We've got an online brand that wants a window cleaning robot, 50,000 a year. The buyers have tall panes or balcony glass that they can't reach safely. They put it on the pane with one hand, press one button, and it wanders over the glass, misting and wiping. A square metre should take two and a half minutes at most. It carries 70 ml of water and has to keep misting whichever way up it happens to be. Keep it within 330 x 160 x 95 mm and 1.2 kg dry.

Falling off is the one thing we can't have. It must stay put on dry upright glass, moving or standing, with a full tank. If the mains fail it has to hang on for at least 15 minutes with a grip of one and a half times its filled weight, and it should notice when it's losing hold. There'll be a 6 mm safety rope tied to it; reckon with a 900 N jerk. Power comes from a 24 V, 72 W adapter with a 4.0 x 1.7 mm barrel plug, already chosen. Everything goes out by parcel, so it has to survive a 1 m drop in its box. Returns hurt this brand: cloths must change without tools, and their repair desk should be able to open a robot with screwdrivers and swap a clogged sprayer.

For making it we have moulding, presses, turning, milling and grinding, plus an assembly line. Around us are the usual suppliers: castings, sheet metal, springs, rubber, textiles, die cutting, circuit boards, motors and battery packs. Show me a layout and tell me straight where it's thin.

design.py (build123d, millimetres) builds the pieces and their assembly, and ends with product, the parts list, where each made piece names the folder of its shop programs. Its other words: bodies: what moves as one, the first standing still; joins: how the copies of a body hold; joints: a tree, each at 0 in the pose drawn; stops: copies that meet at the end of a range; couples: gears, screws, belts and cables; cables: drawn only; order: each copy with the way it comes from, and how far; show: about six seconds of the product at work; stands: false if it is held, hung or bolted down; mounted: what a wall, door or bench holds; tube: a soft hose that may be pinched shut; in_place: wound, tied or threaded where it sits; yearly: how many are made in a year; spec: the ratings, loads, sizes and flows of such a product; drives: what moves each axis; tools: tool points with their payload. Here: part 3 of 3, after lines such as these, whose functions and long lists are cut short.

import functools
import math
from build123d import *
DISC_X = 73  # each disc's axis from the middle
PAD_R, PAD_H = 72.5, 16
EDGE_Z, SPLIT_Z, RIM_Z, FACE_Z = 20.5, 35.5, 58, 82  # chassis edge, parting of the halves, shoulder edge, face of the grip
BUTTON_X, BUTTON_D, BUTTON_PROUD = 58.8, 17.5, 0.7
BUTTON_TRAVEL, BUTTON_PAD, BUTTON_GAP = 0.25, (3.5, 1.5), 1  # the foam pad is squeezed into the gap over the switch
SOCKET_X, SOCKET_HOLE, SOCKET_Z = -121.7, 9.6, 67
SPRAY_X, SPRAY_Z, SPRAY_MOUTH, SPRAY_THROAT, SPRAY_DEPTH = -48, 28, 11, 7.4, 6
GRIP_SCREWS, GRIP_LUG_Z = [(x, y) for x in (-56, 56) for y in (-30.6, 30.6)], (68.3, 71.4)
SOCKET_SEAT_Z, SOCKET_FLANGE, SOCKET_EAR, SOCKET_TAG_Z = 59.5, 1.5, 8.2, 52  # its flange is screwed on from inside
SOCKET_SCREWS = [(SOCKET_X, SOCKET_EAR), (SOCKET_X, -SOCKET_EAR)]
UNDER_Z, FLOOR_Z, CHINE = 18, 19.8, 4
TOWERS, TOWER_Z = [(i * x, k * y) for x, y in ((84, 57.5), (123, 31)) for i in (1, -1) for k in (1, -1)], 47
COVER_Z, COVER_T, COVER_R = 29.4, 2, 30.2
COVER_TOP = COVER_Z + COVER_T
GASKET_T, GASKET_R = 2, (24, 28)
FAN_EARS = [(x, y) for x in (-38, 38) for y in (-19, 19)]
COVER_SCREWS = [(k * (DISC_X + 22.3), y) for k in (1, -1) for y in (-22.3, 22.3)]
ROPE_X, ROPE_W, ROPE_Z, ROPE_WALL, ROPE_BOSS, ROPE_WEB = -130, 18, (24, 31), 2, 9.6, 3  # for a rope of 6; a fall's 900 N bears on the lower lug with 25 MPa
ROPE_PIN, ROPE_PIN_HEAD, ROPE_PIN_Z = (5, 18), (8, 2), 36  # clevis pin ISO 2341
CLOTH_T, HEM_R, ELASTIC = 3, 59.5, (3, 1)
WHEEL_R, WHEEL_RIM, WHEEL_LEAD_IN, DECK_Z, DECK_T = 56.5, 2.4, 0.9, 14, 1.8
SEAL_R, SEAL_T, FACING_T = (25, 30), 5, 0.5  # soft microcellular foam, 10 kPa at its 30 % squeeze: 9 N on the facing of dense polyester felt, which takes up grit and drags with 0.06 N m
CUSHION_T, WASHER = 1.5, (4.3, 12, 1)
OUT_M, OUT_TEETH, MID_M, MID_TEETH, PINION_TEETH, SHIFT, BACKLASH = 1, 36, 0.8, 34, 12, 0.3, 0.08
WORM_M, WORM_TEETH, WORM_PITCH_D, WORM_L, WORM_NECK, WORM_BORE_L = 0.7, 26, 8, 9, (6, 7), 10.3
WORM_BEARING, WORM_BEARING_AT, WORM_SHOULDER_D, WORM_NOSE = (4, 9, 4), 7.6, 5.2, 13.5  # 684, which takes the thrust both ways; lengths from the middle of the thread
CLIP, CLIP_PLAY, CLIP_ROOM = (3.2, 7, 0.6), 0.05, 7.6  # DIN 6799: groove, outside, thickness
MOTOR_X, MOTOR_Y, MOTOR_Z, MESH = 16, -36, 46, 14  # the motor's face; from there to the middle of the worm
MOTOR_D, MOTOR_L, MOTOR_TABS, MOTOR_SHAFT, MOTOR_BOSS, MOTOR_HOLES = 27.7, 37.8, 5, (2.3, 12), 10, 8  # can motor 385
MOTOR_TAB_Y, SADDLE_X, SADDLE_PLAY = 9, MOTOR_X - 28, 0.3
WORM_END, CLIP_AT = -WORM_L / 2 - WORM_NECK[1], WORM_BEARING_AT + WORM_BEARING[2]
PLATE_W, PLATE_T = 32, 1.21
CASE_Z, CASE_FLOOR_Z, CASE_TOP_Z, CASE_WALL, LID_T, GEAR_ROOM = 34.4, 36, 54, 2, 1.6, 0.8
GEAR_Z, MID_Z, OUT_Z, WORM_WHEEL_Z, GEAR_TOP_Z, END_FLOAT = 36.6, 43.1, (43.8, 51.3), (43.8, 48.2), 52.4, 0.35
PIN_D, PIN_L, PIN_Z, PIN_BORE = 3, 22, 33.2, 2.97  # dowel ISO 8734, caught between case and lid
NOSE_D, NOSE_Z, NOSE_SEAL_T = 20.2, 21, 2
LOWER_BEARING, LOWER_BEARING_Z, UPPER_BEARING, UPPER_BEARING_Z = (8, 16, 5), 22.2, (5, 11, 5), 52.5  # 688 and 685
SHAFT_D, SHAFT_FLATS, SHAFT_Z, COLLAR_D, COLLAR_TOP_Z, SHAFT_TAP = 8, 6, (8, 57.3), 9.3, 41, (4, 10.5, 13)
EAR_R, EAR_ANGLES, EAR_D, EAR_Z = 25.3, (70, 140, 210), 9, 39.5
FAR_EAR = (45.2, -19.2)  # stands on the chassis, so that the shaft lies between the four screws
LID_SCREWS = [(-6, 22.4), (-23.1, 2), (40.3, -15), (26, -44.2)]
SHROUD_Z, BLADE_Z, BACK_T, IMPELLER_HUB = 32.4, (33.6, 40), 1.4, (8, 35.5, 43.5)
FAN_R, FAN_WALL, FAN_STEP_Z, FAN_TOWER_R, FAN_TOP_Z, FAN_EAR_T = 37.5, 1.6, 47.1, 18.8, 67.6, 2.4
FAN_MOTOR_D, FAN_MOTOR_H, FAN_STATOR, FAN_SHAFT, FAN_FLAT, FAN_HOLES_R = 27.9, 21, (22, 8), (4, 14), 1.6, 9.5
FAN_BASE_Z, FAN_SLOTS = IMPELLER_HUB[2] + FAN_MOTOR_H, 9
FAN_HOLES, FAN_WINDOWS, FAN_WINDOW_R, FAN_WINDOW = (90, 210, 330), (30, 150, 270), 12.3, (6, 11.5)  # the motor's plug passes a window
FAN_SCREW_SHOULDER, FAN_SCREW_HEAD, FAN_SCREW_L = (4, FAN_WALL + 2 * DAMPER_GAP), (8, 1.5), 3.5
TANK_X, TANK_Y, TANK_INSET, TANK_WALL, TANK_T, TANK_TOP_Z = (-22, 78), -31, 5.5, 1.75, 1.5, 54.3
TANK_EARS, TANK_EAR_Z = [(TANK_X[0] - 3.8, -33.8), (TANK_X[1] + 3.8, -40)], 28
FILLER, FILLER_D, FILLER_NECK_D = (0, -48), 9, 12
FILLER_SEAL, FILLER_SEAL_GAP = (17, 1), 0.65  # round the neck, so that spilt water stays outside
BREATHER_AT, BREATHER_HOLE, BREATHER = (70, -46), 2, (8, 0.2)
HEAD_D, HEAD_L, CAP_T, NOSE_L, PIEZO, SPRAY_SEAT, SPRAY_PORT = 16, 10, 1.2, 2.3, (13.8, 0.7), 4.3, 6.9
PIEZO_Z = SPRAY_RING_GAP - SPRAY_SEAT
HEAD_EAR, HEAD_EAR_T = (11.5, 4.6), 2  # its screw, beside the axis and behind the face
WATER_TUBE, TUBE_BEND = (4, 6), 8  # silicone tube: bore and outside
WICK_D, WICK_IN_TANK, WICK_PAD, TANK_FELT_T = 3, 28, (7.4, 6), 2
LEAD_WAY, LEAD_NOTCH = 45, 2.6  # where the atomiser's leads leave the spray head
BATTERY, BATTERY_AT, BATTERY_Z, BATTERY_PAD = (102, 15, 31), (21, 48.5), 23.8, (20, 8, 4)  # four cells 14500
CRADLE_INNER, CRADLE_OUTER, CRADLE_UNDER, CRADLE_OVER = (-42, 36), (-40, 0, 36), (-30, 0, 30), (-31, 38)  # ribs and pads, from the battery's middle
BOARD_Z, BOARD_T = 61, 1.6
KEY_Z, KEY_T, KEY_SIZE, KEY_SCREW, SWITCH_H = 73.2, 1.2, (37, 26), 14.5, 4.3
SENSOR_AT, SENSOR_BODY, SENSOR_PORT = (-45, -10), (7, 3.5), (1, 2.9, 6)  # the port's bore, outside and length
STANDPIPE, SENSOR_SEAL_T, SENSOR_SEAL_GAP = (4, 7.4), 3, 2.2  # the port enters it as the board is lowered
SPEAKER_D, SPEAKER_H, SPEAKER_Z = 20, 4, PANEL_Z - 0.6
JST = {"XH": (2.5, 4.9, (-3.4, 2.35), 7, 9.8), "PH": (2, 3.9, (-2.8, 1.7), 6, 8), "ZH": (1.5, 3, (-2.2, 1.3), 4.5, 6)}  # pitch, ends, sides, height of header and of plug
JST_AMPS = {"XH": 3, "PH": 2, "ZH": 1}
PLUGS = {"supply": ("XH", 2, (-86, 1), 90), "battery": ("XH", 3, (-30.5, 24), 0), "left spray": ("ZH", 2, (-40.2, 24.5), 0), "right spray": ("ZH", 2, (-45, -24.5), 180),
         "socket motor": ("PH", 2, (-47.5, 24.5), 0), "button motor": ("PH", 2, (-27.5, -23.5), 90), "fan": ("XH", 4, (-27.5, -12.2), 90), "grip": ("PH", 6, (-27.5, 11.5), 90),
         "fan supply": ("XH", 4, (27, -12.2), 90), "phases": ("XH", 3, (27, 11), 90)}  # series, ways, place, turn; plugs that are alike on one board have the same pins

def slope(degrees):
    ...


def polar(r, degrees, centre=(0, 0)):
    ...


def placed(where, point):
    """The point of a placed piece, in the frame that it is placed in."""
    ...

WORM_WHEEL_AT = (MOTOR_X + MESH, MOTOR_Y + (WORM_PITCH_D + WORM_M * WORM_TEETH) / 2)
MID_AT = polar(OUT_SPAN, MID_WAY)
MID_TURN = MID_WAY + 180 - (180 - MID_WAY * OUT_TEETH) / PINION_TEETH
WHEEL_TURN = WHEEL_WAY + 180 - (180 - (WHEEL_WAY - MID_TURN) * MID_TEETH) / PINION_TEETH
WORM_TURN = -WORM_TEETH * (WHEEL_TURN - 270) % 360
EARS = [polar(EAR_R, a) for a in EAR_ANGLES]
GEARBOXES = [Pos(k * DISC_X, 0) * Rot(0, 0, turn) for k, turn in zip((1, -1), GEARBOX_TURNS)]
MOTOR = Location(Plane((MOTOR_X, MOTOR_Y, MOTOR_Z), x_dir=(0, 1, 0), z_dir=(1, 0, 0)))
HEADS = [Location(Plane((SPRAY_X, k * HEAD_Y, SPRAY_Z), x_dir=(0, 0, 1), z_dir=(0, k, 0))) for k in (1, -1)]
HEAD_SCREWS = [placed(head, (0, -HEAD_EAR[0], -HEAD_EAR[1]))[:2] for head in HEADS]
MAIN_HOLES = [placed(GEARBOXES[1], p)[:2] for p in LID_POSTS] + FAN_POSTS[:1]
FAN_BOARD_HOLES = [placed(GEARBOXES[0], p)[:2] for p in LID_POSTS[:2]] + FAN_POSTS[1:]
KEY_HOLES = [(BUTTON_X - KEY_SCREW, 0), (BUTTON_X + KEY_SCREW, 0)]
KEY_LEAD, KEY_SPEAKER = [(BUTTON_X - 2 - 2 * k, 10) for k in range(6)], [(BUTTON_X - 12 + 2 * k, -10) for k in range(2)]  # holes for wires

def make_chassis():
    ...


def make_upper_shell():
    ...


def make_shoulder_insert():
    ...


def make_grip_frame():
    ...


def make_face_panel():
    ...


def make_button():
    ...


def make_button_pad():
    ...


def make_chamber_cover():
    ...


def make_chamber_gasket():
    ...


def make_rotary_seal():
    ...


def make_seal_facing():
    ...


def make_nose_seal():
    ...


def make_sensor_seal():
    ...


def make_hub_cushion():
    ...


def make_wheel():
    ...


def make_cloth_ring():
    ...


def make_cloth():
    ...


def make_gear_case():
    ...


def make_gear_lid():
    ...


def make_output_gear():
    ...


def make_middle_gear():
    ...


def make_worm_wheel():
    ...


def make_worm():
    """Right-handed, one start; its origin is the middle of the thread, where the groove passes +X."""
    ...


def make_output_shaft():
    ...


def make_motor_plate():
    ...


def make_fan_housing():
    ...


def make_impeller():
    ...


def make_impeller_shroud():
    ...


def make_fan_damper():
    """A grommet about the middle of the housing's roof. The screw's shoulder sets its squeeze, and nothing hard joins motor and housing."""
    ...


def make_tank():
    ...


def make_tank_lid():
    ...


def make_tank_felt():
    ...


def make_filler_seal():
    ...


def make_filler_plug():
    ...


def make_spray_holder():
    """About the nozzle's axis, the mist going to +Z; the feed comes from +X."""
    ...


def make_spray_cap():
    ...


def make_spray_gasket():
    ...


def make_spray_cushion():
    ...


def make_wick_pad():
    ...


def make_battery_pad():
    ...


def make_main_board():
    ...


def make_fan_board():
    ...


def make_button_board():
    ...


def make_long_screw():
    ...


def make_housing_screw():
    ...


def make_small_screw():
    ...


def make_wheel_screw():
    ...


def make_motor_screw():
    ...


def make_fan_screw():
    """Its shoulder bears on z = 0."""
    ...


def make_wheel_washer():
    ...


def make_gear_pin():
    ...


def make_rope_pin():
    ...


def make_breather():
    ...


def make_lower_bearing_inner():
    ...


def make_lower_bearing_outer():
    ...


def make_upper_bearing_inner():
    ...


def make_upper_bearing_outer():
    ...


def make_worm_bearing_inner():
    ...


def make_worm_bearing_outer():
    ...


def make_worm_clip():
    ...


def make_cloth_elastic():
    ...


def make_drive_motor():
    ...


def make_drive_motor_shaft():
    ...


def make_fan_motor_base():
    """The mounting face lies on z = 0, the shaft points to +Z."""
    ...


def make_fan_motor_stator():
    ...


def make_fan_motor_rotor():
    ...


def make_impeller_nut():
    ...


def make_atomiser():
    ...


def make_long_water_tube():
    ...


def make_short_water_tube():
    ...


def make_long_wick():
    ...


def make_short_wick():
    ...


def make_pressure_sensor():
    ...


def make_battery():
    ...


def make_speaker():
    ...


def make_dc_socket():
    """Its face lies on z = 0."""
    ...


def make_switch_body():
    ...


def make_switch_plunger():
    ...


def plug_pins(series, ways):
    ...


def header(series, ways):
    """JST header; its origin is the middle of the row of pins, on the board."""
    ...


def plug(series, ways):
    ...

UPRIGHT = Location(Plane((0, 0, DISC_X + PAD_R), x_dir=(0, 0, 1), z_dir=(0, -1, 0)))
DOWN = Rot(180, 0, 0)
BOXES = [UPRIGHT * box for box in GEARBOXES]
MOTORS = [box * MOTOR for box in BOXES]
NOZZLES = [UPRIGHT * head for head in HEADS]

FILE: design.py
FAN_MOTOR = UPRIGHT * Pos(0, 0, FAN_BASE_Z) * DOWN
SWITCH = UPRIGHT * Pos(BUTTON_X, 0, KEY_Z + KEY_T)
PLUG_AT = {name: Pos(*at, BOARD_Z + BOARD_T) * Rot(0, 0, turn) for name, (_, _, at, turn) in PLUGS.items()}
HOUSING_SCREWS = {"cover": [UPRIGHT * Pos(*at, COVER_TOP) for at in COVER_SCREWS], "gearbox": [box * Pos(*at, EAR_Z + 2) for box in BOXES for at in EARS + [FAR_EAR]],
                  "tank": [UPRIGHT * Pos(*at, TANK_EAR_Z + 2) for at in TANK_EARS], "grip": [UPRIGHT * Pos(*at, GRIP_LUG_Z[0]) * DOWN for at in GRIP_SCREWS],
                  "shell": [UPRIGHT * Pos(*at, TOWER_Z - 2) * DOWN for at in TOWERS]}
SMALL_SCREWS = {"lid 1": [BOXES[0] * Pos(*at, CASE_TOP_Z + LID_T) for at in LID_SCREWS], "lid 2": [BOXES[1] * Pos(*at, CASE_TOP_Z + LID_T) for at in LID_SCREWS],
                "boards": [UPRIGHT * Pos(*at, BOARD_Z + BOARD_T) for at in MAIN_HOLES + FAN_BOARD_HOLES], "key": [UPRIGHT * Pos(*at, KEY_Z) * DOWN for at in KEY_HOLES],
                "socket": [UPRIGHT * Pos(*at, SOCKET_SEAT_Z - SOCKET_FLANGE) * DOWN for at in SOCKET_SCREWS], "spray": [UPRIGHT * Pos(*at, SPRAY_Z + HEAD_EAR_T) for at in HEAD_SCREWS]}
PACK = UPRIGHT * Pos(*BATTERY_AT, BATTERY_Z)
BATTERY_PADS = [*(PACK * Pos(x, -1, BATTERY[2]) for x in CRADLE_OVER), *(PACK * Pos(x, -BATTERY[1] / 2, 9) * Rot(90, 0, 0) for x in CRADLE_INNER), PACK * Pos(BATTERY[0] / 2, 0, 11.5) * Rot(0, 90, 0)]
WORMS = [motor * Pos(0, 0, MESH) * Rot(0, 0, WORM_TURN) for motor in MOTORS]


def each(places, piece):
    return [place * piece for place in places]


def plugs(series, ways):
    return [UPRIGHT * PLUG_AT[name] for name, kind in PLUGS.items() if kind[:2] == (series, ways)]


if __name__ == "__main__":
    assembly = Compound(children=[
        UPRIGHT * make_chassis(),  # Chassis-1
        UPRIGHT * make_upper_shell(),  # Upper shell-1
        *each([UPRIGHT, UPRIGHT * Rot(0, 0, 180)], make_shoulder_insert()),  # Shoulder insert
        UPRIGHT * make_grip_frame(),  # Grip frame-1
        UPRIGHT * make_face_panel(),  # Face panel-1
        UPRIGHT * Pos(BUTTON_X, 0) * make_button(),  # Button-1
        SWITCH * Pos(0, 0, SWITCH_H + BUTTON_GAP - BUTTON_PAD[1]) * make_button_pad(),  # Button pad-1
        UPRIGHT * Pos(ROPE_X, 0, ROPE_PIN_Z) * make_rope_pin(),  # Rope pin-1
        UPRIGHT * make_chamber_cover(),  # Chamber cover-1
        UPRIGHT * Pos(0, 0, COVER_Z - GASKET_T) * make_chamber_gasket(),  # Chamber gasket-1
        *each([box * Pos(0, 0, DECK_Z + FACING_T) for box in BOXES], make_rotary_seal()),  # Rotary seal
        *each([box * Pos(0, 0, DECK_Z) for box in BOXES], make_seal_facing()),  # Seal facing
        *each(BOXES, make_wheel()),  # Wheel
        *each(BOXES, make_cloth_ring()),  # Cloth ring
        *each(BOXES, make_cloth()),  # Cloth
        *each([box * Pos(0, 0, PAD_H - CLOTH_T - ELASTIC[1]) for box in BOXES], make_cloth_elastic()),  # Cloth elastic
        *each([box * Pos(0, 0, SHAFT_Z[0]) for box in BOXES], make_hub_cushion()),  # Hub cushion
        *each([box * Pos(0, 0, SHAFT_Z[0] - WASHER[2]) for box in BOXES], make_wheel_washer()),  # Wheel washer
        *each([box * Pos(0, 0, SHAFT_Z[0] - WASHER[2]) * DOWN for box in BOXES], make_wheel_screw()),  # Wheel screw
        *each(BOXES, make_gear_case()),  # Gear case
        *each(BOXES, make_gear_lid()),  # Gear lid
        *each([box * Pos(0, 0, CASE_Z - NOSE_SEAL_T) for box in BOXES], make_nose_seal()),  # Nose seal
        *each(BOXES, make_output_shaft()),  # Output shaft
        *each(BOXES, make_output_gear()),  # Output gear
        *each([box * Pos(*MID_AT) * Rot(0, 0, MID_TURN) for box in BOXES], make_middle_gear()),  # Middle gear
        *each([box * Pos(*WORM_WHEEL_AT) * Rot(0, 0, WHEEL_TURN) for box in BOXES], make_worm_wheel()),  # Worm wheel
        *each([box * Pos(*at, PIN_Z) for box in BOXES for at in (MID_AT, WORM_WHEEL_AT)], make_gear_pin()),  # Gear pin
        *each([box * Pos(0, 0, LOWER_BEARING_Z) for box in BOXES], make_lower_bearing_inner()),  # Lower bearing inner
        *each([box * Pos(0, 0, LOWER_BEARING_Z) for box in BOXES], make_lower_bearing_outer()),  # Lower bearing outer
        *each([box * Pos(0, 0, UPPER_BEARING_Z) for box in BOXES], make_upper_bearing_inner()),  # Upper bearing inner
        *each([box * Pos(0, 0, UPPER_BEARING_Z) for box in BOXES], make_upper_bearing_outer()),  # Upper bearing outer
        *each(MOTORS, make_drive_motor()),  # Drive motor
        *each(MOTORS, make_drive_motor_shaft()),  # Drive motor shaft
        *each(MOTORS, make_motor_plate()),  # Motor plate
        *each([motor * Pos(x, 0, PLATE_T) for motor in MOTORS for x in (MOTOR_HOLES, -MOTOR_HOLES)], make_motor_screw()),  # Motor screw
        *each(WORMS, make_worm()),  # Worm
        *each([worm * Pos(0, 0, WORM_BEARING_AT) for worm in WORMS], make_worm_bearing_inner()),  # Worm bearing inner
        *each([worm * Pos(0, 0, WORM_BEARING_AT) for worm in WORMS], make_worm_bearing_outer()),  # Worm bearing outer
        *each([worm * Pos(0, 0, CLIP_AT) for worm in WORMS], make_worm_clip()),  # Worm clip
        UPRIGHT * make_fan_housing(),  # Fan housing-1
        *each([UPRIGHT * Pos(*polar(FAN_HOLES_R, a), FAN_TOP_Z - FAN_WALL / 2) for a in FAN_HOLES], make_fan_damper()),  # Fan damper
        FAN_MOTOR * make_fan_motor_base(),  # Fan motor base-1
        FAN_MOTOR * make_fan_motor_stator(),  # Fan motor stator-1
        FAN_MOTOR * make_fan_motor_rotor(),  # Fan motor rotor-1
        *each([UPRIGHT * Pos(*polar(FAN_HOLES_R, a), FAN_BASE_Z) for a in FAN_HOLES], make_fan_screw()),  # Fan screw
        UPRIGHT * make_impeller(),  # Impeller-1
        UPRIGHT * make_impeller_shroud(),  # Impeller shroud-1
        UPRIGHT * Pos(0, 0, IMPELLER_HUB[1]) * DOWN * make_impeller_nut(),  # Impeller nut-1
        UPRIGHT * make_tank(),  # Tank-1
        UPRIGHT * make_tank_lid(),  # Tank lid-1
        UPRIGHT * Pos(*BREATHER_AT, TANK_TOP_Z + TANK_T) * make_breather(),  # Breather-1
        UPRIGHT * Pos(0, 0, TANK_TOP_Z - TANK_FELT_T) * make_tank_felt(),  # Tank felt-1
        UPRIGHT * Pos(*FILLER, FLOOR_Z - FILLER_SEAL[1]) * make_filler_seal(),  # Filler seal-1
        UPRIGHT * Pos(*FILLER) * make_filler_plug(),  # Filler plug-1
        *each(NOZZLES, make_spray_holder()),  # Spray holder
        *each(NOZZLES, make_spray_cap()),  # Spray cap
        *each([head * Pos(0, 0, -SPRAY_SEAT) for head in NOZZLES], make_spray_gasket()),  # Spray gasket
        *each([head * Pos(0, 0, PIEZO_Z) for head in NOZZLES], make_atomiser()),  # Atomiser
        *each([head * Pos(0, 0, PIEZO_Z + PIEZO[1]) * Rot(0, 0, LEAD_WAY) for head in NOZZLES], make_spray_cushion()),  # Spray cushion
        *each([head * Pos(0, 0, PIEZO_Z + 0.15 - WICK_PAD[1]) for head in NOZZLES], make_wick_pad()),  # Wick pad
        UPRIGHT * make_long_water_tube(),  # Long water tube-1
        UPRIGHT * make_short_water_tube(),  # Short water tube-1
        UPRIGHT * make_long_wick(),  # Long wick-1
        UPRIGHT * make_short_wick(),  # Short wick-1
        PACK * make_battery(),  # Battery-1
        *each(BATTERY_PADS, make_battery_pad()),  # Battery pad
        UPRIGHT * Pos(0, 0, BOARD_Z) * make_main_board(),  # Main board-1
        UPRIGHT * Pos(0, 0, BOARD_Z) * make_fan_board(),  # Fan board-1
        UPRIGHT * Pos(0, 0, KEY_Z) * make_button_board(),  # Button board-1
        UPRIGHT * Pos(*SENSOR_AT, BOARD_Z) * DOWN * make_pressure_sensor(),  # Pressure sensor-1
        UPRIGHT * Pos(*SENSOR_AT, BOARD_Z - SENSOR_BODY[1] - SENSOR_SEAL_T) * make_sensor_seal(),  # Sensor seal-1
        SWITCH * make_switch_body(),  # Switch body-1
        SWITCH * make_switch_plunger(),  # Switch plunger-1
        UPRIGHT * Pos(0, 0, SPEAKER_Z) * make_speaker(),  # Speaker-1
        UPRIGHT * Pos(SOCKET_X, 0, SOCKET_Z) * make_dc_socket(),  # DC socket-1
        *each(plugs("XH", 2), header("XH", 2)),  # Header XH2
        *each(plugs("XH", 3), header("XH", 3)),  # Header XH3
        *each(plugs("XH", 4), header("XH", 4)),  # Header XH4
        *each(plugs("PH", 2), header("PH", 2)),  # Header PH2
        *each(plugs("PH", 6), header("PH", 6)),  # Header PH6
        *each(plugs("ZH", 2), header("ZH", 2)),  # Header ZH2
        *each(plugs("XH", 2), plug("XH", 2)),  # Plug XH2
        *each(plugs("XH", 3), plug("XH", 3)),  # Plug XH3
        *each(plugs("XH", 4), plug("XH", 4)),  # Plug XH4
        *each(plugs("PH", 2), plug("PH", 2)),  # Plug PH2
        *each(plugs("PH", 6), plug("PH", 6)),  # Plug PH6
        *each(plugs("ZH", 2), plug("ZH", 2)),  # Plug ZH2
        *each([UPRIGHT * Pos(*at, COVER_TOP + FAN_EAR_T) for at in FAN_EARS], make_long_screw()),  # Long screw
        *each(sum(HOUSING_SCREWS.values(), []), make_housing_screw()),  # Housing screw
        *each(sum(SMALL_SCREWS.values(), []), make_small_screw()),  # Small screw
    ])


def point(where, *at):
    return [round(v, 3) for v in placed(where, at)]


def way(where, *direction):
    return [round(b - a, 4) for a, b in zip(placed(where, (0, 0, 0)), placed(where, direction))]


def copies(name, *numbers):
    return [f"{name}-{k}" for k in numbers]


def screws(name, table, use):
    first = sum(len(table[key]) for key in list(table)[:list(table).index(use)])
    return copies(name, *range(first + 1, first + len(table[use]) + 1))


def connector(part, name):
    series, ways = PLUGS[name][:2]
    return f"{part} {series}{ways}-{[key for key, kind in PLUGS.items() if kind[:2] == (series, ways)].index(name) + 1}"


def wire_ends(name):
    series, ways = PLUGS[name][:2]
    return [placed(PLUG_AT[name], (x, -0.5, JST[series][4])) for x in plug_pins(series, ways)]


def wire(d, colour, *corners):
    """A lead through these corners, bent at a little over three diameters."""
    corners = [Vector(c) for c in corners]
    runs = [b - a for a, b in zip(corners, corners[1:])]
    stops = [(corners[0], runs[0])]
    for corner, before, after in zip(corners[1:], runs, runs[1:]):
        cut = 3.2 * d * slope(before.get_angle(after) / 2)
        for at, run in ((corner - before.normalized() * cut, before), (corner + after.normalized() * cut, after)):
            if (at - stops[-1][0]).dot(run.normalized()) > 0.5:
                stops.append((at, run))
    if (corners[-1] - stops[-1][0]).dot(runs[-1].normalized()) < 0.5:
        stops.pop()
    stops.append((corners[-1], runs[-1]))
    return {"d": d, "finish": f"{colour} plastic", "through": [["body", point(UPRIGHT, *at), way(UPRIGHT, *run.normalized())] for at, run in stops]}


def over(end, d, x=None, y=None):
    """The last corners of a lead that comes over the top of its plug from this x or y."""
    z = end[2] + 3.3 * d
    return [(end[0] if x is None else x, end[1] if y is None else y, z), (*end[:2], z), end]


def harness():
    leads, pair, three = [], ("red", "black"), ("red", "yellow", "black")
    for k, (end, colour) in enumerate(zip(wire_ends("supply"), pair)):
        x = SOCKET_X + 3 * k - 1.5
        z = SOCKET_TAG_Z - 3 * k  # a loop like the grip lead's
        loop = [(x, -15 + 2 * k, SOCKET_TAG_Z), (-104, -46, z - 2), (-64, -46, z - 2), (-64, -33, z + 3), (-108 - 2.5 * k, -31, z + 7)]
        leads.append(wire(1.4, colour, (x, -1, SOCKET_TAG_Z), *loop, (-108 - 2.5 * k, end[1] - 0.5, 65), (-100, end[1], 67), *over(end, 1.4, x=-94)))
    for end, colour in zip(wire_ends("battery"), three):
        x, y, z = end[0] + 4.5, BATTERY_AT[1] - BATTERY[1] / 2, BATTERY_Z + BATTERY[2] - 4
        leads.append(wire(1.4, colour, (x, y, z), (x, 31.6, z), *over(end, 1.4, x=x, y=31.6)))
    for k, colour in enumerate(pair):
        end, tag = wire_ends("socket motor")[k], placed(GEARBOXES[1] * MOTOR, ((2 * k - 1) * MOTOR_TAB_Y, 0, -MOTOR_L - MOTOR_TABS + 0.8))
        start = [(tag[0], tag[1], MOTOR_Z + 1.4), (tag[0], tag[1], 52)] if k else [(tag[0], tag[1] - 0.2, MOTOR_Z), (tag[0], 35, 50)]
        leads.append(wire(1.1, colour, *start, (end[0], 31.5, 59), *over(end, 1.1, y=31.5)))
        end, tag = wire_ends("button motor")[k], placed(GEARBOXES[0] * MOTOR, ((2 * k - 1) * MOTOR_TAB_Y, 0, -MOTOR_L - MOTOR_TABS + 0.8))
        y = -27.5 + 2 * k
        leads.append(wire(1.1, colour, (*tag[:2], MOTOR_Z + 1.4), (*tag[:2], 59 - 2 * (k == 0)), (88, y, 59), (0, y, 59), *over(end, 1.1, x=-19)))
        start, out = ([placed(head * Rot(0, 0, LEAD_WAY), (r, 1.1 * k - 0.55, PIEZO_Z + PIEZO[1] + 0.4)) for head in HEADS] for r in (PIEZO[0] / 2 - 2.4, HEAD_D / 2 + 6))
        end = wire_ends("left spray")[k]
        leads.append(wire(0.7, colour, start[0], out[0], (end[0] + 3.7, 36, 52), (end[0], 30.5, 64), *over(end, 0.7, y=30.5)))
        end = wire_ends("right spray")[k]
        leads.append(wire(0.7, colour, start[1], out[1], (end[0] - 0.5, -44, 44), (end[0] - 0.5, -30.5, 56), *over(end, 0.7, y=-30.5)))
        x, y = KEY_SPEAKER[k]
        leads.append(wire(0.9, colour, (7.3, 2 * k - 1, SPEAKER_Z - 3), (15, 2 * k - 1, SPEAKER_Z - 3), (33, 2 * k - 1, 70), (x, y + 7, 70), (x, y, 70), (x, y, KEY_Z)))
    for a, b, colour in zip(wire_ends("fan"), wire_ends("fan supply"), ("red", "black", "blue", "yellow")):
        leads.append(wire(1.3, colour, *over(a, 1.3)[:0:-1], *over(b, 1.3)[1:]))
    for k, (end, colour) in enumerate(zip(wire_ends("phases"), three)):
        at = polar(FAN_HOLES_R + 0.8, FAN_WINDOWS[0] + 10 * (k - 1))
        leads.append(wire(1.3, colour, (*at, FAN_BASE_Z - 5), (*at, 71), *over(end, 1.3, x=19)))
    for k, (end, (x, y)) in enumerate(zip(wire_ends("grip"), KEY_LEAD)):
        run, far, back = 18.5 + 1.1 * k, 78 + 1.1 * k, 4 - 1.1 * k  # a loop, so that the top can be laid aside while it is plugged in
        leads.append(wire(0.9, "grey", *over(end, 0.9)[:0:-1], (-14, run, end[2] + 3), (40, run, 68), (far, run, 68), (far, back, 68), (x, back, 68), (x, y, 68), (x, y, KEY_Z)))
    return leads


def made(name, material, finish, **more):
    return {name: {"folder": name.lower().replace(" ", "_"), "material": material, "finish": finish, **more}}


def bought(name, what, material, finish, grams, **more):
    return {name: {"bought": what, "material": material, "finish": finish, "grams": grams, **more}}


def thread(d, pitch, start, end, male=False):
    return {"male": male, "d": d, "pitch": pitch, "from": list(start), "to": list(end)}


def put(what, sense=1, travel=60, frame=UPRIGHT):
    """A step: the copies come along the frame's Z, from above or from below."""
    return {"put": what if isinstance(what, list) else [what], "from": way(frame, 0, 0, sense), "travel": travel}


def gearbox_steps(k):
    motor = MOTORS[k - 1]
    return [{"group": f"worm {k}", "steps": [{"put": [f"Worm-{k}"]}, put([f"Worm bearing outer-{k}", f"Worm bearing inner-{k}"], 1, 12, motor),
                                             {"put": [f"Worm clip-{k}"], "from": way(WORMS[k - 1], -1, 0, 0), "travel": 10}]},
            {"group": f"motor {k}", "steps": [{"put": [f"Drive motor-{k}", f"Drive motor shaft-{k}"]}, put(f"Motor plate-{k}", 1, 25, motor),
                                              put(copies("Motor screw", 2 * k - 1, 2 * k), 1, 25, motor), put(f"@worm {k}", 1, 20, motor)]},
            {"group": f"gearbox {k}", "steps": [{"put": [f"Gear case-{k}"]}, put([f"Lower bearing outer-{k}", f"Lower bearing inner-{k}"], 1, 40), put(copies("Gear pin", 2 * k - 1, 2 * k), 1, 30),
                                                put(f"Output shaft-{k}"), put(f"Middle gear-{k}", 1, 25), put(f"Worm wheel-{k}", 1, 25), put(f"Output gear-{k}", 1, 25),
                                                put([f"Upper bearing outer-{k}", f"Upper bearing inner-{k}"], 1, 15), put(f"@motor {k}", 1, 35),  # then 1.5 g of PTFE grease on worm, teeth and pins
                                                put(f"Gear lid-{k}", 1, 20), put(screws("Small screw", SMALL_SCREWS, f"lid {k}"), 1, 20), put(f"Nose seal-{k}", -1, 35)]}]


def head_steps(k):
    return {"group": f"spray head {k}", "steps": [{"put": [f"Spray holder-{k}"]}, *(put(f"{name}-{k}", 1, 12, NOZZLES[k - 1]) for name in ("Spray gasket", "Wick pad", "Atomiser", "Spray cushion", "Spray cap"))]}


def train(k, axis):
    """The hinges of one gearbox, and how each follows the one before."""
    box, motor = BOXES[k - 1], MOTORS[k - 1]
    hinge = lambda name, frame, *at: {"name": f"{name} {k}", "type": "hinge", "on": "body", "moves": f"{name} {k}", "at": point(frame, *at), "axis": way(frame, 0, 0, 1)}
    return ([hinge("middle gear", box, *MID_AT, MID_Z), hinge("worm wheel", box, *WORM_WHEEL_AT, MOTOR_Z), hinge("rotor", motor, 0, 0, 0)],
            [{"follows": f"middle gear {k}", "drive": axis, "ratio": -OUT_TEETH / PINION_TEETH, "between": [f"Middle gear-{k}", f"Output gear-{k}"]},
             {"follows": f"worm wheel {k}", "drive": f"middle gear {k}", "ratio": -MID_TEETH / PINION_TEETH, "between": [f"Worm wheel-{k}", f"Middle gear-{k}"]},
             {"follows": f"rotor {k}", "drive": f"worm wheel {k}", "ratio": -WORM_TEETH, "between": [f"Worm-{k}", f"Worm wheel-{k}"]}])


GREY, BLACK, INSIDE = "#606365 plastic", "#151515 plastic", "#303030 plastic"
MOTOR_NAME = "brushed DC motor 385, 24 V 10 W, 9000 rpm, stall 48 mN m, with suppressor capacitors, shaft 2.3 x 12, knurled"
FAN_MOTOR_NAME = f"brushless outer-rotor fan motor 28 mm, 24 V 45 W, 1600 KV, {FAN_SLOTS} slots and 6 poles, 0.4 ohm, balanced, two ball bearings, shaft 4 with a flat and an M4 end"
SWITCH_NAME = "tactile switch 6 x 6 x 4.3, surface mount, 5 N"
MAIN_PLUGS, FAN_PLUGS = list(PLUGS)[:-2], list(PLUGS)[-2:]
DISC = ("Wheel", "Cloth ring", "Cloth", "Cloth elastic", "Hub cushion", "Wheel washer", "Wheel screw", "Output shaft", "Output gear", "Lower bearing inner", "Upper bearing inner")
ONCE = ("Chassis", "Upper shell", "Grip frame", "Face panel", "Rope pin", "Chamber cover", "Chamber gasket", "Fan housing", "Fan motor base", "Fan motor stator", "Tank", "Tank lid", "Tank felt", "Breather",
        "Filler seal", "Filler plug", "Long water tube", "Short water tube", "Long wick", "Short wick", "Battery", "Main board", "Fan board", "Button board", "Pressure sensor", "Sensor seal", "Switch body",
        "Speaker", "DC socket")
TWICE = ("Shoulder insert", "Rotary seal", "Seal facing", "Gear case", "Gear lid", "Nose seal", "Lower bearing outer", "Upper bearing outer", "Worm bearing outer", "Drive motor", "Motor plate",
         "Spray holder", "Spray cap", "Spray gasket", "Spray cushion", "Wick pad", "Atomiser")
PADS, DAMPERS = copies("Battery pad", *range(1, len(BATTERY_PADS) + 1)), copies("Fan damper", 1, 2, 3)
TRAINS = [train(1, "A1"), train(2, "A2")]

product = {
    "name": "Twin-disc window cleaning robot",
    "yearly": 50000,
    "pieces": {
        **made("Chassis", "ABS", BLACK), **made("Upper shell", "ABS", GREY), **made("Shoulder insert", "ABS", GREY), **made("Grip frame", "ABS", GREY),
        **made("Face panel", "ABS", "#383838 plastic"), **made("Button", "PC", "#9a9a9a plastic"), **made("Button pad", "foam", "black foam"),
        **made("Chamber cover", "ABS", INSIDE), **made("Chamber gasket", "foam", "black foam"), **made("Rotary seal", "foam", "black foam"), **made("Seal facing", "felt", "grey felt"),
        **made("Wheel", "PBT-GF30", BLACK), **made("Cloth ring", "PP", "light grey plastic"), **made("Cloth", "fabric", "#8f8f8f fabric"), **made("Hub cushion", "rubber EPDM", "black rubber"),
        **made("Gear case", "PBT-GF30", "#d8d6cc plastic"), **made("Gear lid", "PBT-GF30", "#d8d6cc plastic"), **made("Nose seal", "foam", "black foam"), **made("Sensor seal", "foam", "black foam"),
        **made("Output shaft", "stainless steel 303", "stainless steel", threads=[thread(SHAFT_TAP[0], 0.7, (0, 0, SHAFT_Z[0]), (0, 0, SHAFT_Z[0] + SHAFT_TAP[1]))]),
        **made("Output gear", "PA6-GF30", INSIDE), **made("Middle gear", "PA6-GF30", "#c9c4b4 plastic"), **made("Worm wheel", "acetal (POM)", "white plastic"),
        **made("Worm", "brass C360", "brass"), **made("Motor plate", "galvanised steel DX51D", "zinc steel"),
        **made("Fan housing", "ABS", INSIDE), **made("Fan damper", "silicone", "black rubber"), **made("Impeller", "PA6-GF30", "#c9c4b4 plastic"), **made("Impeller shroud", "PA6-GF30", "#c9c4b4 plastic"),
        **made("Tank", "ABS", "#bcd6e4 plastic"), **made("Tank lid", "ABS", "#bcd6e4 plastic"), **made("Filler plug", "silicone", "black rubber"), **made("Filler seal", "foam", "black foam"),
        **made("Tank felt", "felt", "white felt"), **made("Wick pad", "felt", "white felt"), **made("Spray cushion", "silicone", "white rubber"),
        **made("Spray holder", "ABS", BLACK), **made("Spray cap", "ABS", BLACK), **made("Spray gasket", "silicone", "white rubber"), **made("Battery pad", "foam", "black foam"),
        **made("Main board", "FR4", "green"), **made("Fan board", "FR4", "green"), **made("Button board", "FR4", "green"),
        **bought("Drive motor", MOTOR_NAME, "steel", "zinc steel", 74.3, threads=[thread(2.5, 0.45, (x, 0, 0), (x, 0, -3)) for x in (MOTOR_HOLES, -MOTOR_HOLES)]),
        **bought("Drive motor shaft", MOTOR_NAME, "steel", "steel", 1.3),
        **bought("Fan motor base", FAN_MOTOR_NAME, "aluminium", "black anodised", 7, threads=[thread(3, 0.5, (*polar(FAN_HOLES_R, -a), 0), (*polar(FAN_HOLES_R, -a), 4)) for a in FAN_HOLES]),
        **bought("Fan motor stator", FAN_MOTOR_NAME, "copper on silicon steel", "copper", 16),
        **bought("Fan motor rotor", FAN_MOTOR_NAME, "steel", "steel", 18, threads=[thread(FAN_SHAFT[0], 0.7, (0, 0, FAN_MOTOR_H + FAN_SHAFT[1] / 2), (0, 0, FAN_MOTOR_H + FAN_SHAFT[1]), True)]),
        **bought("Breather", "self-adhesive vent patch 8 mm, watertight membrane on a polyester backing", "PET", "white plastic", 0.02),
        **bought("Atomiser", "ultrasonic mesh atomiser disc 13.8 mm, 135 kHz, 1.5 W", "stainless steel 316", "stainless steel", 0.5),
        **{f"{name} water tube": {"bought": f"silicone tube {WATER_TUBE[0]} x {WATER_TUBE[1]}", "material": "silicone", "finish": "white rubber", "tube": WATER_TUBE[1]} for name in ("Long", "Short")},
        **bought("Long wick", f"polyester wick cord {WICK_D} mm", "felt", "white felt", 0.4), **bought("Short wick", f"polyester wick cord {WICK_D} mm", "felt", "white felt", 0.15),
        **bought("Cloth elastic", f"braided elastic cord, flat, {ELASTIC[0]} x {ELASTIC[1]}, sewn to a ring", "rubber", "white fabric", 1),
        **bought("Battery", "lithium-ion battery pack 4S 14500, 14.8 V 700 mAh, with protection board and thermistor", "lithium cells in a PVC sleeve", "blue plastic", 82),
        **bought("Pressure sensor", "gauge pressure sensor XGZP6859D, -10 to 10 kPa, 3.3 V", "PPS", "black plastic", 0.4),
        **bought("Switch body", SWITCH_NAME, "pa6", "black plastic", 0.25), **bought("Switch plunger", SWITCH_NAME, "pom", "grey plastic", 0.03),
        **bought("Speaker", "miniature loudspeaker 20 mm, 8 ohm, 0.5 W", "zinc steel", "zinc steel", 2.5),
        **bought("DC socket", "DC barrel socket 4.0 x 1.7 with a two-hole flange, rear mounting, 24 V 3 A", "PBT and brass", "#202020 plastic", 2.5),
        **bought("Fan screw", "shoulder screw M3 for damping grommets, shoulder 4, head 8, cross recess", "steel", "zinc steel", 1.2, threads=[thread(3, 0.5, (0, 0, 0), (0, 0, -FAN_SCREW_L), True)]),
        **{f"{part} {series}{ways}": {"bought": f"JST {series} {kind}, {ways}-way, {JST_AMPS[series]} A", "material": "PA66", "finish": "white plastic", "grams": 0.1 * ways}
           for part, kind in (("Header", "board header"), ("Plug", "keyed plug")) for series, ways, _, _ in PLUGS.values()},
        **{f"{name} bearing {part}": {"bought": f"BEARING {size}"} for name, size in (("Lower", 688), ("Upper", 685), ("Worm", 684)) for part in ("inner", "outer")},  # sealed on both sides, the lower one against the suction

        **bought("Wheel washer", "large or penny washer ISO7093 M4, 12 x 1, zinc steel", "steel", "zinc steel", 0.8),
        **bought("Gear pin", f"hardened dowel pin {PIN_D} m6 x {PIN_L}, steel, ISO 8734", "hardened steel, 60 HRC", "ground steel", 1.11),
        **bought("Rope pin", "clevis pin ISO2341 A 5 x 18, zinc-plated", "free-cutting steel", "zinc steel", 3.5), "Worm clip": {"bought": f"DIN6799 {CLIP[0]}"},
        "Impeller nut": {"bought": "ISO10511 M4"}, "Wheel screw": {"bought": "ISO7045 M4x10"}, "Motor screw": {"bought": "ISO7045 M2.5x4"},  # each screw has a locking patch
        "Long screw": {"bought": "TAPPING 2.9x13"}, "Housing screw": {"bought": "TAPPING 2.9x9.5"}, "Small screw": {"bought": "TAPPING 2.2x6.5"},
    },
    "bodies": {
        "socket disc": [f"{name}-2" for name in DISC],
        "body": [*(f"{name}-1" for name in ONCE), *(f"{name}-{k}" for name in TWICE for k in (1, 2)), *(f"{name}-{k}" for name in ("Gear pin", "Motor screw", "Long screw") for k in (1, 2, 3, 4)),
                 *copies("Fan screw", 1, 2, 3), *DAMPERS, *PADS, *(connector(part, name) for part in ("Header", "Plug") for name in PLUGS),
                 *(c for use in HOUSING_SCREWS for c in screws("Housing screw", HOUSING_SCREWS, use)), *(c for use in SMALL_SCREWS for c in screws("Small screw", SMALL_SCREWS, use))],
        "button disc": [f"{name}-1" for name in DISC],
        "fan": ["Fan motor rotor-1", "Impeller-1", "Impeller shroud-1", "Impeller nut-1"],
        "button": ["Button-1", "Button pad-1", "Switch plunger-1"],
        **{f"{name} {k}": [f"{piece}-{k}" for piece in pieces] for k in (1, 2) for name, pieces in (("middle gear", ["Middle gear"]), ("worm wheel", ["Worm wheel"]), ("rotor", ["Drive motor shaft", "Worm", "Worm bearing inner", "Worm clip"]))},
    },
    "joins": [
        ["Face panel-1", "Grip frame-1", "glue"], ["Speaker-1", "Face panel-1", "glue"], ["Button pad-1", "Button-1", "glue"], ["Chamber gasket-1", "Chamber cover-1", "glue"],
        ["Impeller shroud-1", "Impeller-1", "weld"], ["Impeller-1", "Fan motor rotor-1", "press"], ["Tank lid-1", "Tank-1", "weld"], ["Breather-1", "Tank lid-1", "glue"], ["Tank felt-1", "Tank lid-1", "glue"],
        ["Filler plug-1", "Tank-1", "press"],  # a soft plug with a bead, pulled out by hand for each filling
        *([pad, "Battery-1", "glue"] for pad in PADS), ["Filler seal-1", "Tank-1", "glue"], ["Sensor seal-1", "Pressure sensor-1", "glue"], ["Pressure sensor-1", "Main board-1", "solder"], ["Switch body-1", "Button board-1", "solder"],
        ["Long water tube-1", "Spray holder-1", "press"], ["Long water tube-1", "Tank-1", "press"], ["Short water tube-1", "Spray holder-2", "press"], ["Short water tube-1", "Tank-1", "press"],  # on barbs
        *([f"{a}-{k}", b if b.endswith("-1") else f"{b}-{k}", how] for k in (1, 2) for a, b, how in (
            ("Shoulder insert", "Upper shell-1", "snap"), ("Rotary seal", "Chassis-1", "glue"), ("Seal facing", "Rotary seal", "glue"), ("Nose seal", "Gear case", "glue"), ("Cloth ring", "Wheel", "snap"),
            ("Lower bearing inner", "Output shaft", "press"), ("Upper bearing inner", "Output shaft", "press"),
            ("Lower bearing outer", "Gear case", "press"), ("Worm", "Drive motor shaft", "press"), ("Worm bearing inner", "Worm", "press"), ("Worm clip", "Worm", "snap"),
            ("Cloth elastic", "Cloth", "sew"), ("Spray cap", "Spray holder", "weld"))),
        *([f"Gear pin-{k}", f"Gear case-{(k + 1) // 2}", "press"] for k in (1, 2, 3, 4)),
        *([connector("Header", name), "Main board-1" if name in MAIN_PLUGS else "Fan board-1", "solder"] for name in PLUGS),
        *([connector("Plug", name), connector("Header", name), "press"] for name in PLUGS),  # a friction lock, undone by hand
    ],
    "joints": [
        {"name": "A2", "type": "hinge", "on": "socket disc", "moves": "body", "at": point(BOXES[1], 0, 0, LOWER_BEARING_Z + 2.5), "axis": way(UPRIGHT, 0, 0, -1)},
        {"name": "A1", "type": "hinge", "on": "body", "moves": "button disc", "at": point(BOXES[0], 0, 0, LOWER_BEARING_Z + 2.5), "axis": way(UPRIGHT, 0, 0, 1)},
        {"name": "fan", "type": "hinge", "on": "body", "moves": "fan", "at": point(FAN_MOTOR, 0, 0, FAN_MOTOR_H / 2), "axis": way(UPRIGHT, 0, 0, -1)},
        {"name": "button", "type": "slide", "on": "body", "moves": "button", "at": point(SWITCH, 0, 0, SWITCH_H), "axis": way(UPRIGHT, 0, 0, -1), "range": [0, BUTTON_TRAVEL]},  # the foam pad gives about 0.4 first
        *TRAINS[0][0], *TRAINS[1][0],
    ],
    "stops": [{"joint": "button", "at": 0, "between": ["Button-1", "Face panel-1"]}, {"joint": "button", "at": BUTTON_TRAVEL, "between": ["Switch plunger-1", "Switch body-1"]}],
    "couples": TRAINS[0][1] + TRAINS[1][1],
    # Discs: 221:1 at 50 % (the greased worm 58 %, spur stages and bearings 86 %). 1.2 N m at 30 rpm takes 11 mN m and 0.5 A, under a quarter of the stall torque; wiping takes 1 N m and the seal 0.06.
    # The bridges limit one motor to 1 A, 2.5 N m. The worm's own bearing takes its thrust, 17 N and 36 N at the limit. The worms and the shorted motors hold the discs without a brake.
    # Fan: 22000 rpm, 1100 Hz at the driver, 76 m/s at the blades' tips. The blades alone give 2.86 kPa, and what the vanes recover pays for the leaks: 2.8 kPa.
    # On the battery both discs stand and the fan turns 19000 rpm: 2.1 kPa, twice the weight, 26 W from the pack for 21 minutes.
    "drives": [*({"joint": f"A{k}", "by": [f"Drive motor-{k}", f"Drive motor shaft-{k}"], "rated": 1.2, "peak": 2.5, "speed": 180} for k in (1, 2)),
               {"joint": "fan", "by": ["Fan motor stator-1", "Fan motor rotor-1"], "rated": 0.013, "peak": 0.017, "speed": 132000}],
    "tools": [{"on": "Cloth-1", "at": point(BOXES[0], 0, 0, 0), "payload_kg": 0.07}],  # the wiping pad; its load, the water, lies in the tank
    # Rails: 24 V 3 A from the adapter, by the DC socket and a 4 A fuse, for drives, atomisers and charger. The fan's bus takes it through a changeover transistor, or else
    # 14.8 V 2 A from the battery, by a fuse, the battery switch and a diode: the drives can't draw on the battery. 3.3 V 0.3 A from the main board's converter, on the fan's bus.
    # At most: fan 1.6 A, both drives 1.2 A, atomisers and logic 0.17 A, together 2.97 A. The charger (LT3652HV, 16.7 V, 0.3 A, ending at a tenth of that) runs only while the fan stands.
    # The controller closes the battery switch when the adapter is plugged in, and opens it when the button is held or the idle robot is unplugged; the pack then gives 25 uA.
    # Drive motors: a DRV8870 bridge each, over a common shunt that allows 1 A to one and 1.2 A to both, by the leads "button motor" and "socket motor". They have no brakes or encoders: the board's inertial sensor gives the body's angle.
    # Fan motor: the fan board's three MOSFET pairs (CSD18543Q3A and SiS443DN, 40 V, over 10 A), which its ATtiny1616 commutates without sensors; 2.5 A in the winding, cut at 3.2 A over a shunt, by "phases".
    # That board has its supply, speed and tacho lines by "fan".
    # Atomisers: a transistor and a coil each, by "left spray" and "right spray". The pressure sensor sits on the main board, over the chamber's standpipe.
    # Button, lamps and speaker: by "grip". The button stops the discs and leaves the fan running, since the robot would fall without it.
    "cables": harness(),
    "order": [
        *gearbox_steps(1), *gearbox_steps(2), head_steps(1), head_steps(2),
        {"group": "impeller", "steps": [{"put": ["Impeller-1"]}, put("Impeller shroud-1", -1, 15)]},  # then balanced on an arbor, at its rim
        {"group": "fan", "steps": [{"put": ["Fan housing-1"]}, {"put": DAMPERS, "in_place": "threaded"}, put(["Fan motor base-1", "Fan motor stator-1", "Fan motor rotor-1"], -1, 45),
                                   put(copies("Fan screw", 1, 2, 3), 1, 15), put("@impeller", -1, 25), put("Impeller nut-1", -1, 15)]},
        {"group": "tank lid", "steps": [{"put": ["Tank lid-1"]}, put("Tank felt-1", -1, 15), put("Breather-1", 1, 10)]},
        {"group": "tank", "steps": [{"put": ["Tank-1"]}, put("@tank lid", 1, 15), put("Filler seal-1", -1, 10)]},
        {"group": "battery", "steps": [{"put": ["Battery-1"]}, *(put(pad, 1, 10, place) for pad, place in zip(PADS, BATTERY_PADS))]},
        {"group": "cover", "steps": [{"put": ["Chamber cover-1"]}, put("Chamber gasket-1", -1, 15)]},
        {"group": "main board", "steps": [{"put": ["Main board-1"]}, put([connector("Header", name) for name in MAIN_PLUGS], 1, 20), put("Pressure sensor-1", -1, 15), put("Sensor seal-1", -1, 15)]},
        {"group": "fan board", "steps": [{"put": ["Fan board-1"]}, put([connector("Header", name) for name in FAN_PLUGS], 1, 20)]},
        {"group": "button board", "steps": [{"put": ["Button board-1"]}, put(["Switch body-1", "Switch plunger-1"], 1, 15)]},
        {"group": "panel", "steps": [{"put": ["Face panel-1"]}, put(["Button-1", "Speaker-1"], -1, 15), put("Button pad-1", -1, 15), put("@button board", -1, 15), put(screws("Small screw", SMALL_SCREWS, "key"), -1, 15)]},
        {"group": "top", "steps": [{"put": ["Upper shell-1"]}, put("DC socket-1", -1, 45), put(screws("Small screw", SMALL_SCREWS, "socket"), -1, 35), put(copies("Shoulder insert", 1, 2), 1, 45), put("Grip frame-1", 1, 25),
                                   put(screws("Housing screw", HOUSING_SCREWS, "grip"), -1, 45), put("@panel", 1, 20)]},
        *({"group": f"cloth {k}", "steps": [{"put": [f"Cloth-{k}"]}, {"put": [f"Cloth elastic-{k}"], "in_place": "threaded"}]} for k in (1, 2)),  # sewn in stretched, it gathers the hem
        *({"group": f"pad {k}", "steps": [{"put": [f"Cloth ring-{k}"]}, {"put": [f"@cloth {k}"], "in_place": "opened"}]} for k in (1, 2)),
        {"put": ["Chassis-1"]}, put("Rope pin-1", 1, 35), put(copies("Rotary seal", 1, 2), -1, 15), put(copies("Seal facing", 1, 2), -1, 15),
        *({"put": [f"@spray head {k}"], "path": [way(NOZZLES[k - 1], 0, 0, -4), way(UPRIGHT, 0, 0, 35)]} for k in (1, 2)), put(screws("Small screw", SMALL_SCREWS, "spray"), 1, 30),
        put("@cover", 1, 30), put(screws("Housing screw", HOUSING_SCREWS, "cover"), 1, 35), put("@fan", 1, 30), put(copies("Long screw", 1, 2, 3, 4), 1, 55),
        put("@gearbox 1"), put("@gearbox 2"), put(screws("Housing screw", HOUSING_SCREWS, "gearbox"), 1, 40),
        put("@tank"), put(screws("Housing screw", HOUSING_SCREWS, "tank"), 1, 50), put("Filler plug-1", -1, 20), put("@battery"),
        {"put": ["Long wick-1", "Short wick-1"], "in_place": "threaded"}, {"put": ["Long water tube-1", "Short water tube-1"], "in_place": "threaded"},  # each tube, with its wick in it, is pushed onto its barbs by hand
        put("@main board", 1, 25), put("@fan board", 1, 25), put(screws("Small screw", SMALL_SCREWS, "boards"), 1, 25), put([connector("Plug", name) for name in PLUGS], 1, 20),
        put("@top"), put(screws("Housing screw", HOUSING_SCREWS, "shell"), -1, 55),
        put(copies("Wheel", 1, 2), -1, 25), put(copies("Hub cushion", 1, 2), -1, 15), put(copies("Wheel washer", 1, 2), -1, 15), put(copies("Wheel screw", 1, 2), -1, 20),
        put("@pad 1", -1, 25), put("@pad 2", -1, 25),
    ],
    "show": [{"move": {"button": BUTTON_TRAVEL}, "seconds": 0.3}, {"move": {"button": 0, "fan": 1080}, "seconds": 0.5}, {"light": True, "seconds": 0.2},
             {"move": {"A2": 35, "A1": -200, "fan": 4320}, "seconds": 1.2, "steady": True}, {"move": {"A2": 0, "A1": -380, "fan": 7200}, "seconds": 1.1, "steady": True},  # the wiping disc's drag opposes the weight's twist
             {"move": {"A2": -35, "A1": -200, "fan": 10080}, "seconds": 1.1, "steady": True},  # so it turns back once the body has passed upright
             {"move": {"A2": 0, "A1": 0, "fan": 14400}, "seconds": 1.6, "steady": True}],
    "stands": False,
    "mounted": ["Cloth-2"],  # nothing is fixed to the pane: the fan's suction holds both pads on it by friction
    "spec": {"size": [2 * PAD_R, FACE_Z, 2 * (DISC_X + PAD_R)], "grams": 1030, "volts": 24, "watts": 72,
             "loads": [{"joint": "A1", "newton_metres": 2.5}, {"joint": "A2", "newton_metres": 2.5}],
             "flows": [{"of": "water", "bar": 0.01, "in": point(UPRIGHT, *FILLER, FLOOR_Z + 8), "out": point(head, 0, WICK_PAD[0] / 2 + 0.8, -SPRAY_PORT), "bore": 1.5} for head in NOZZLES]},
}
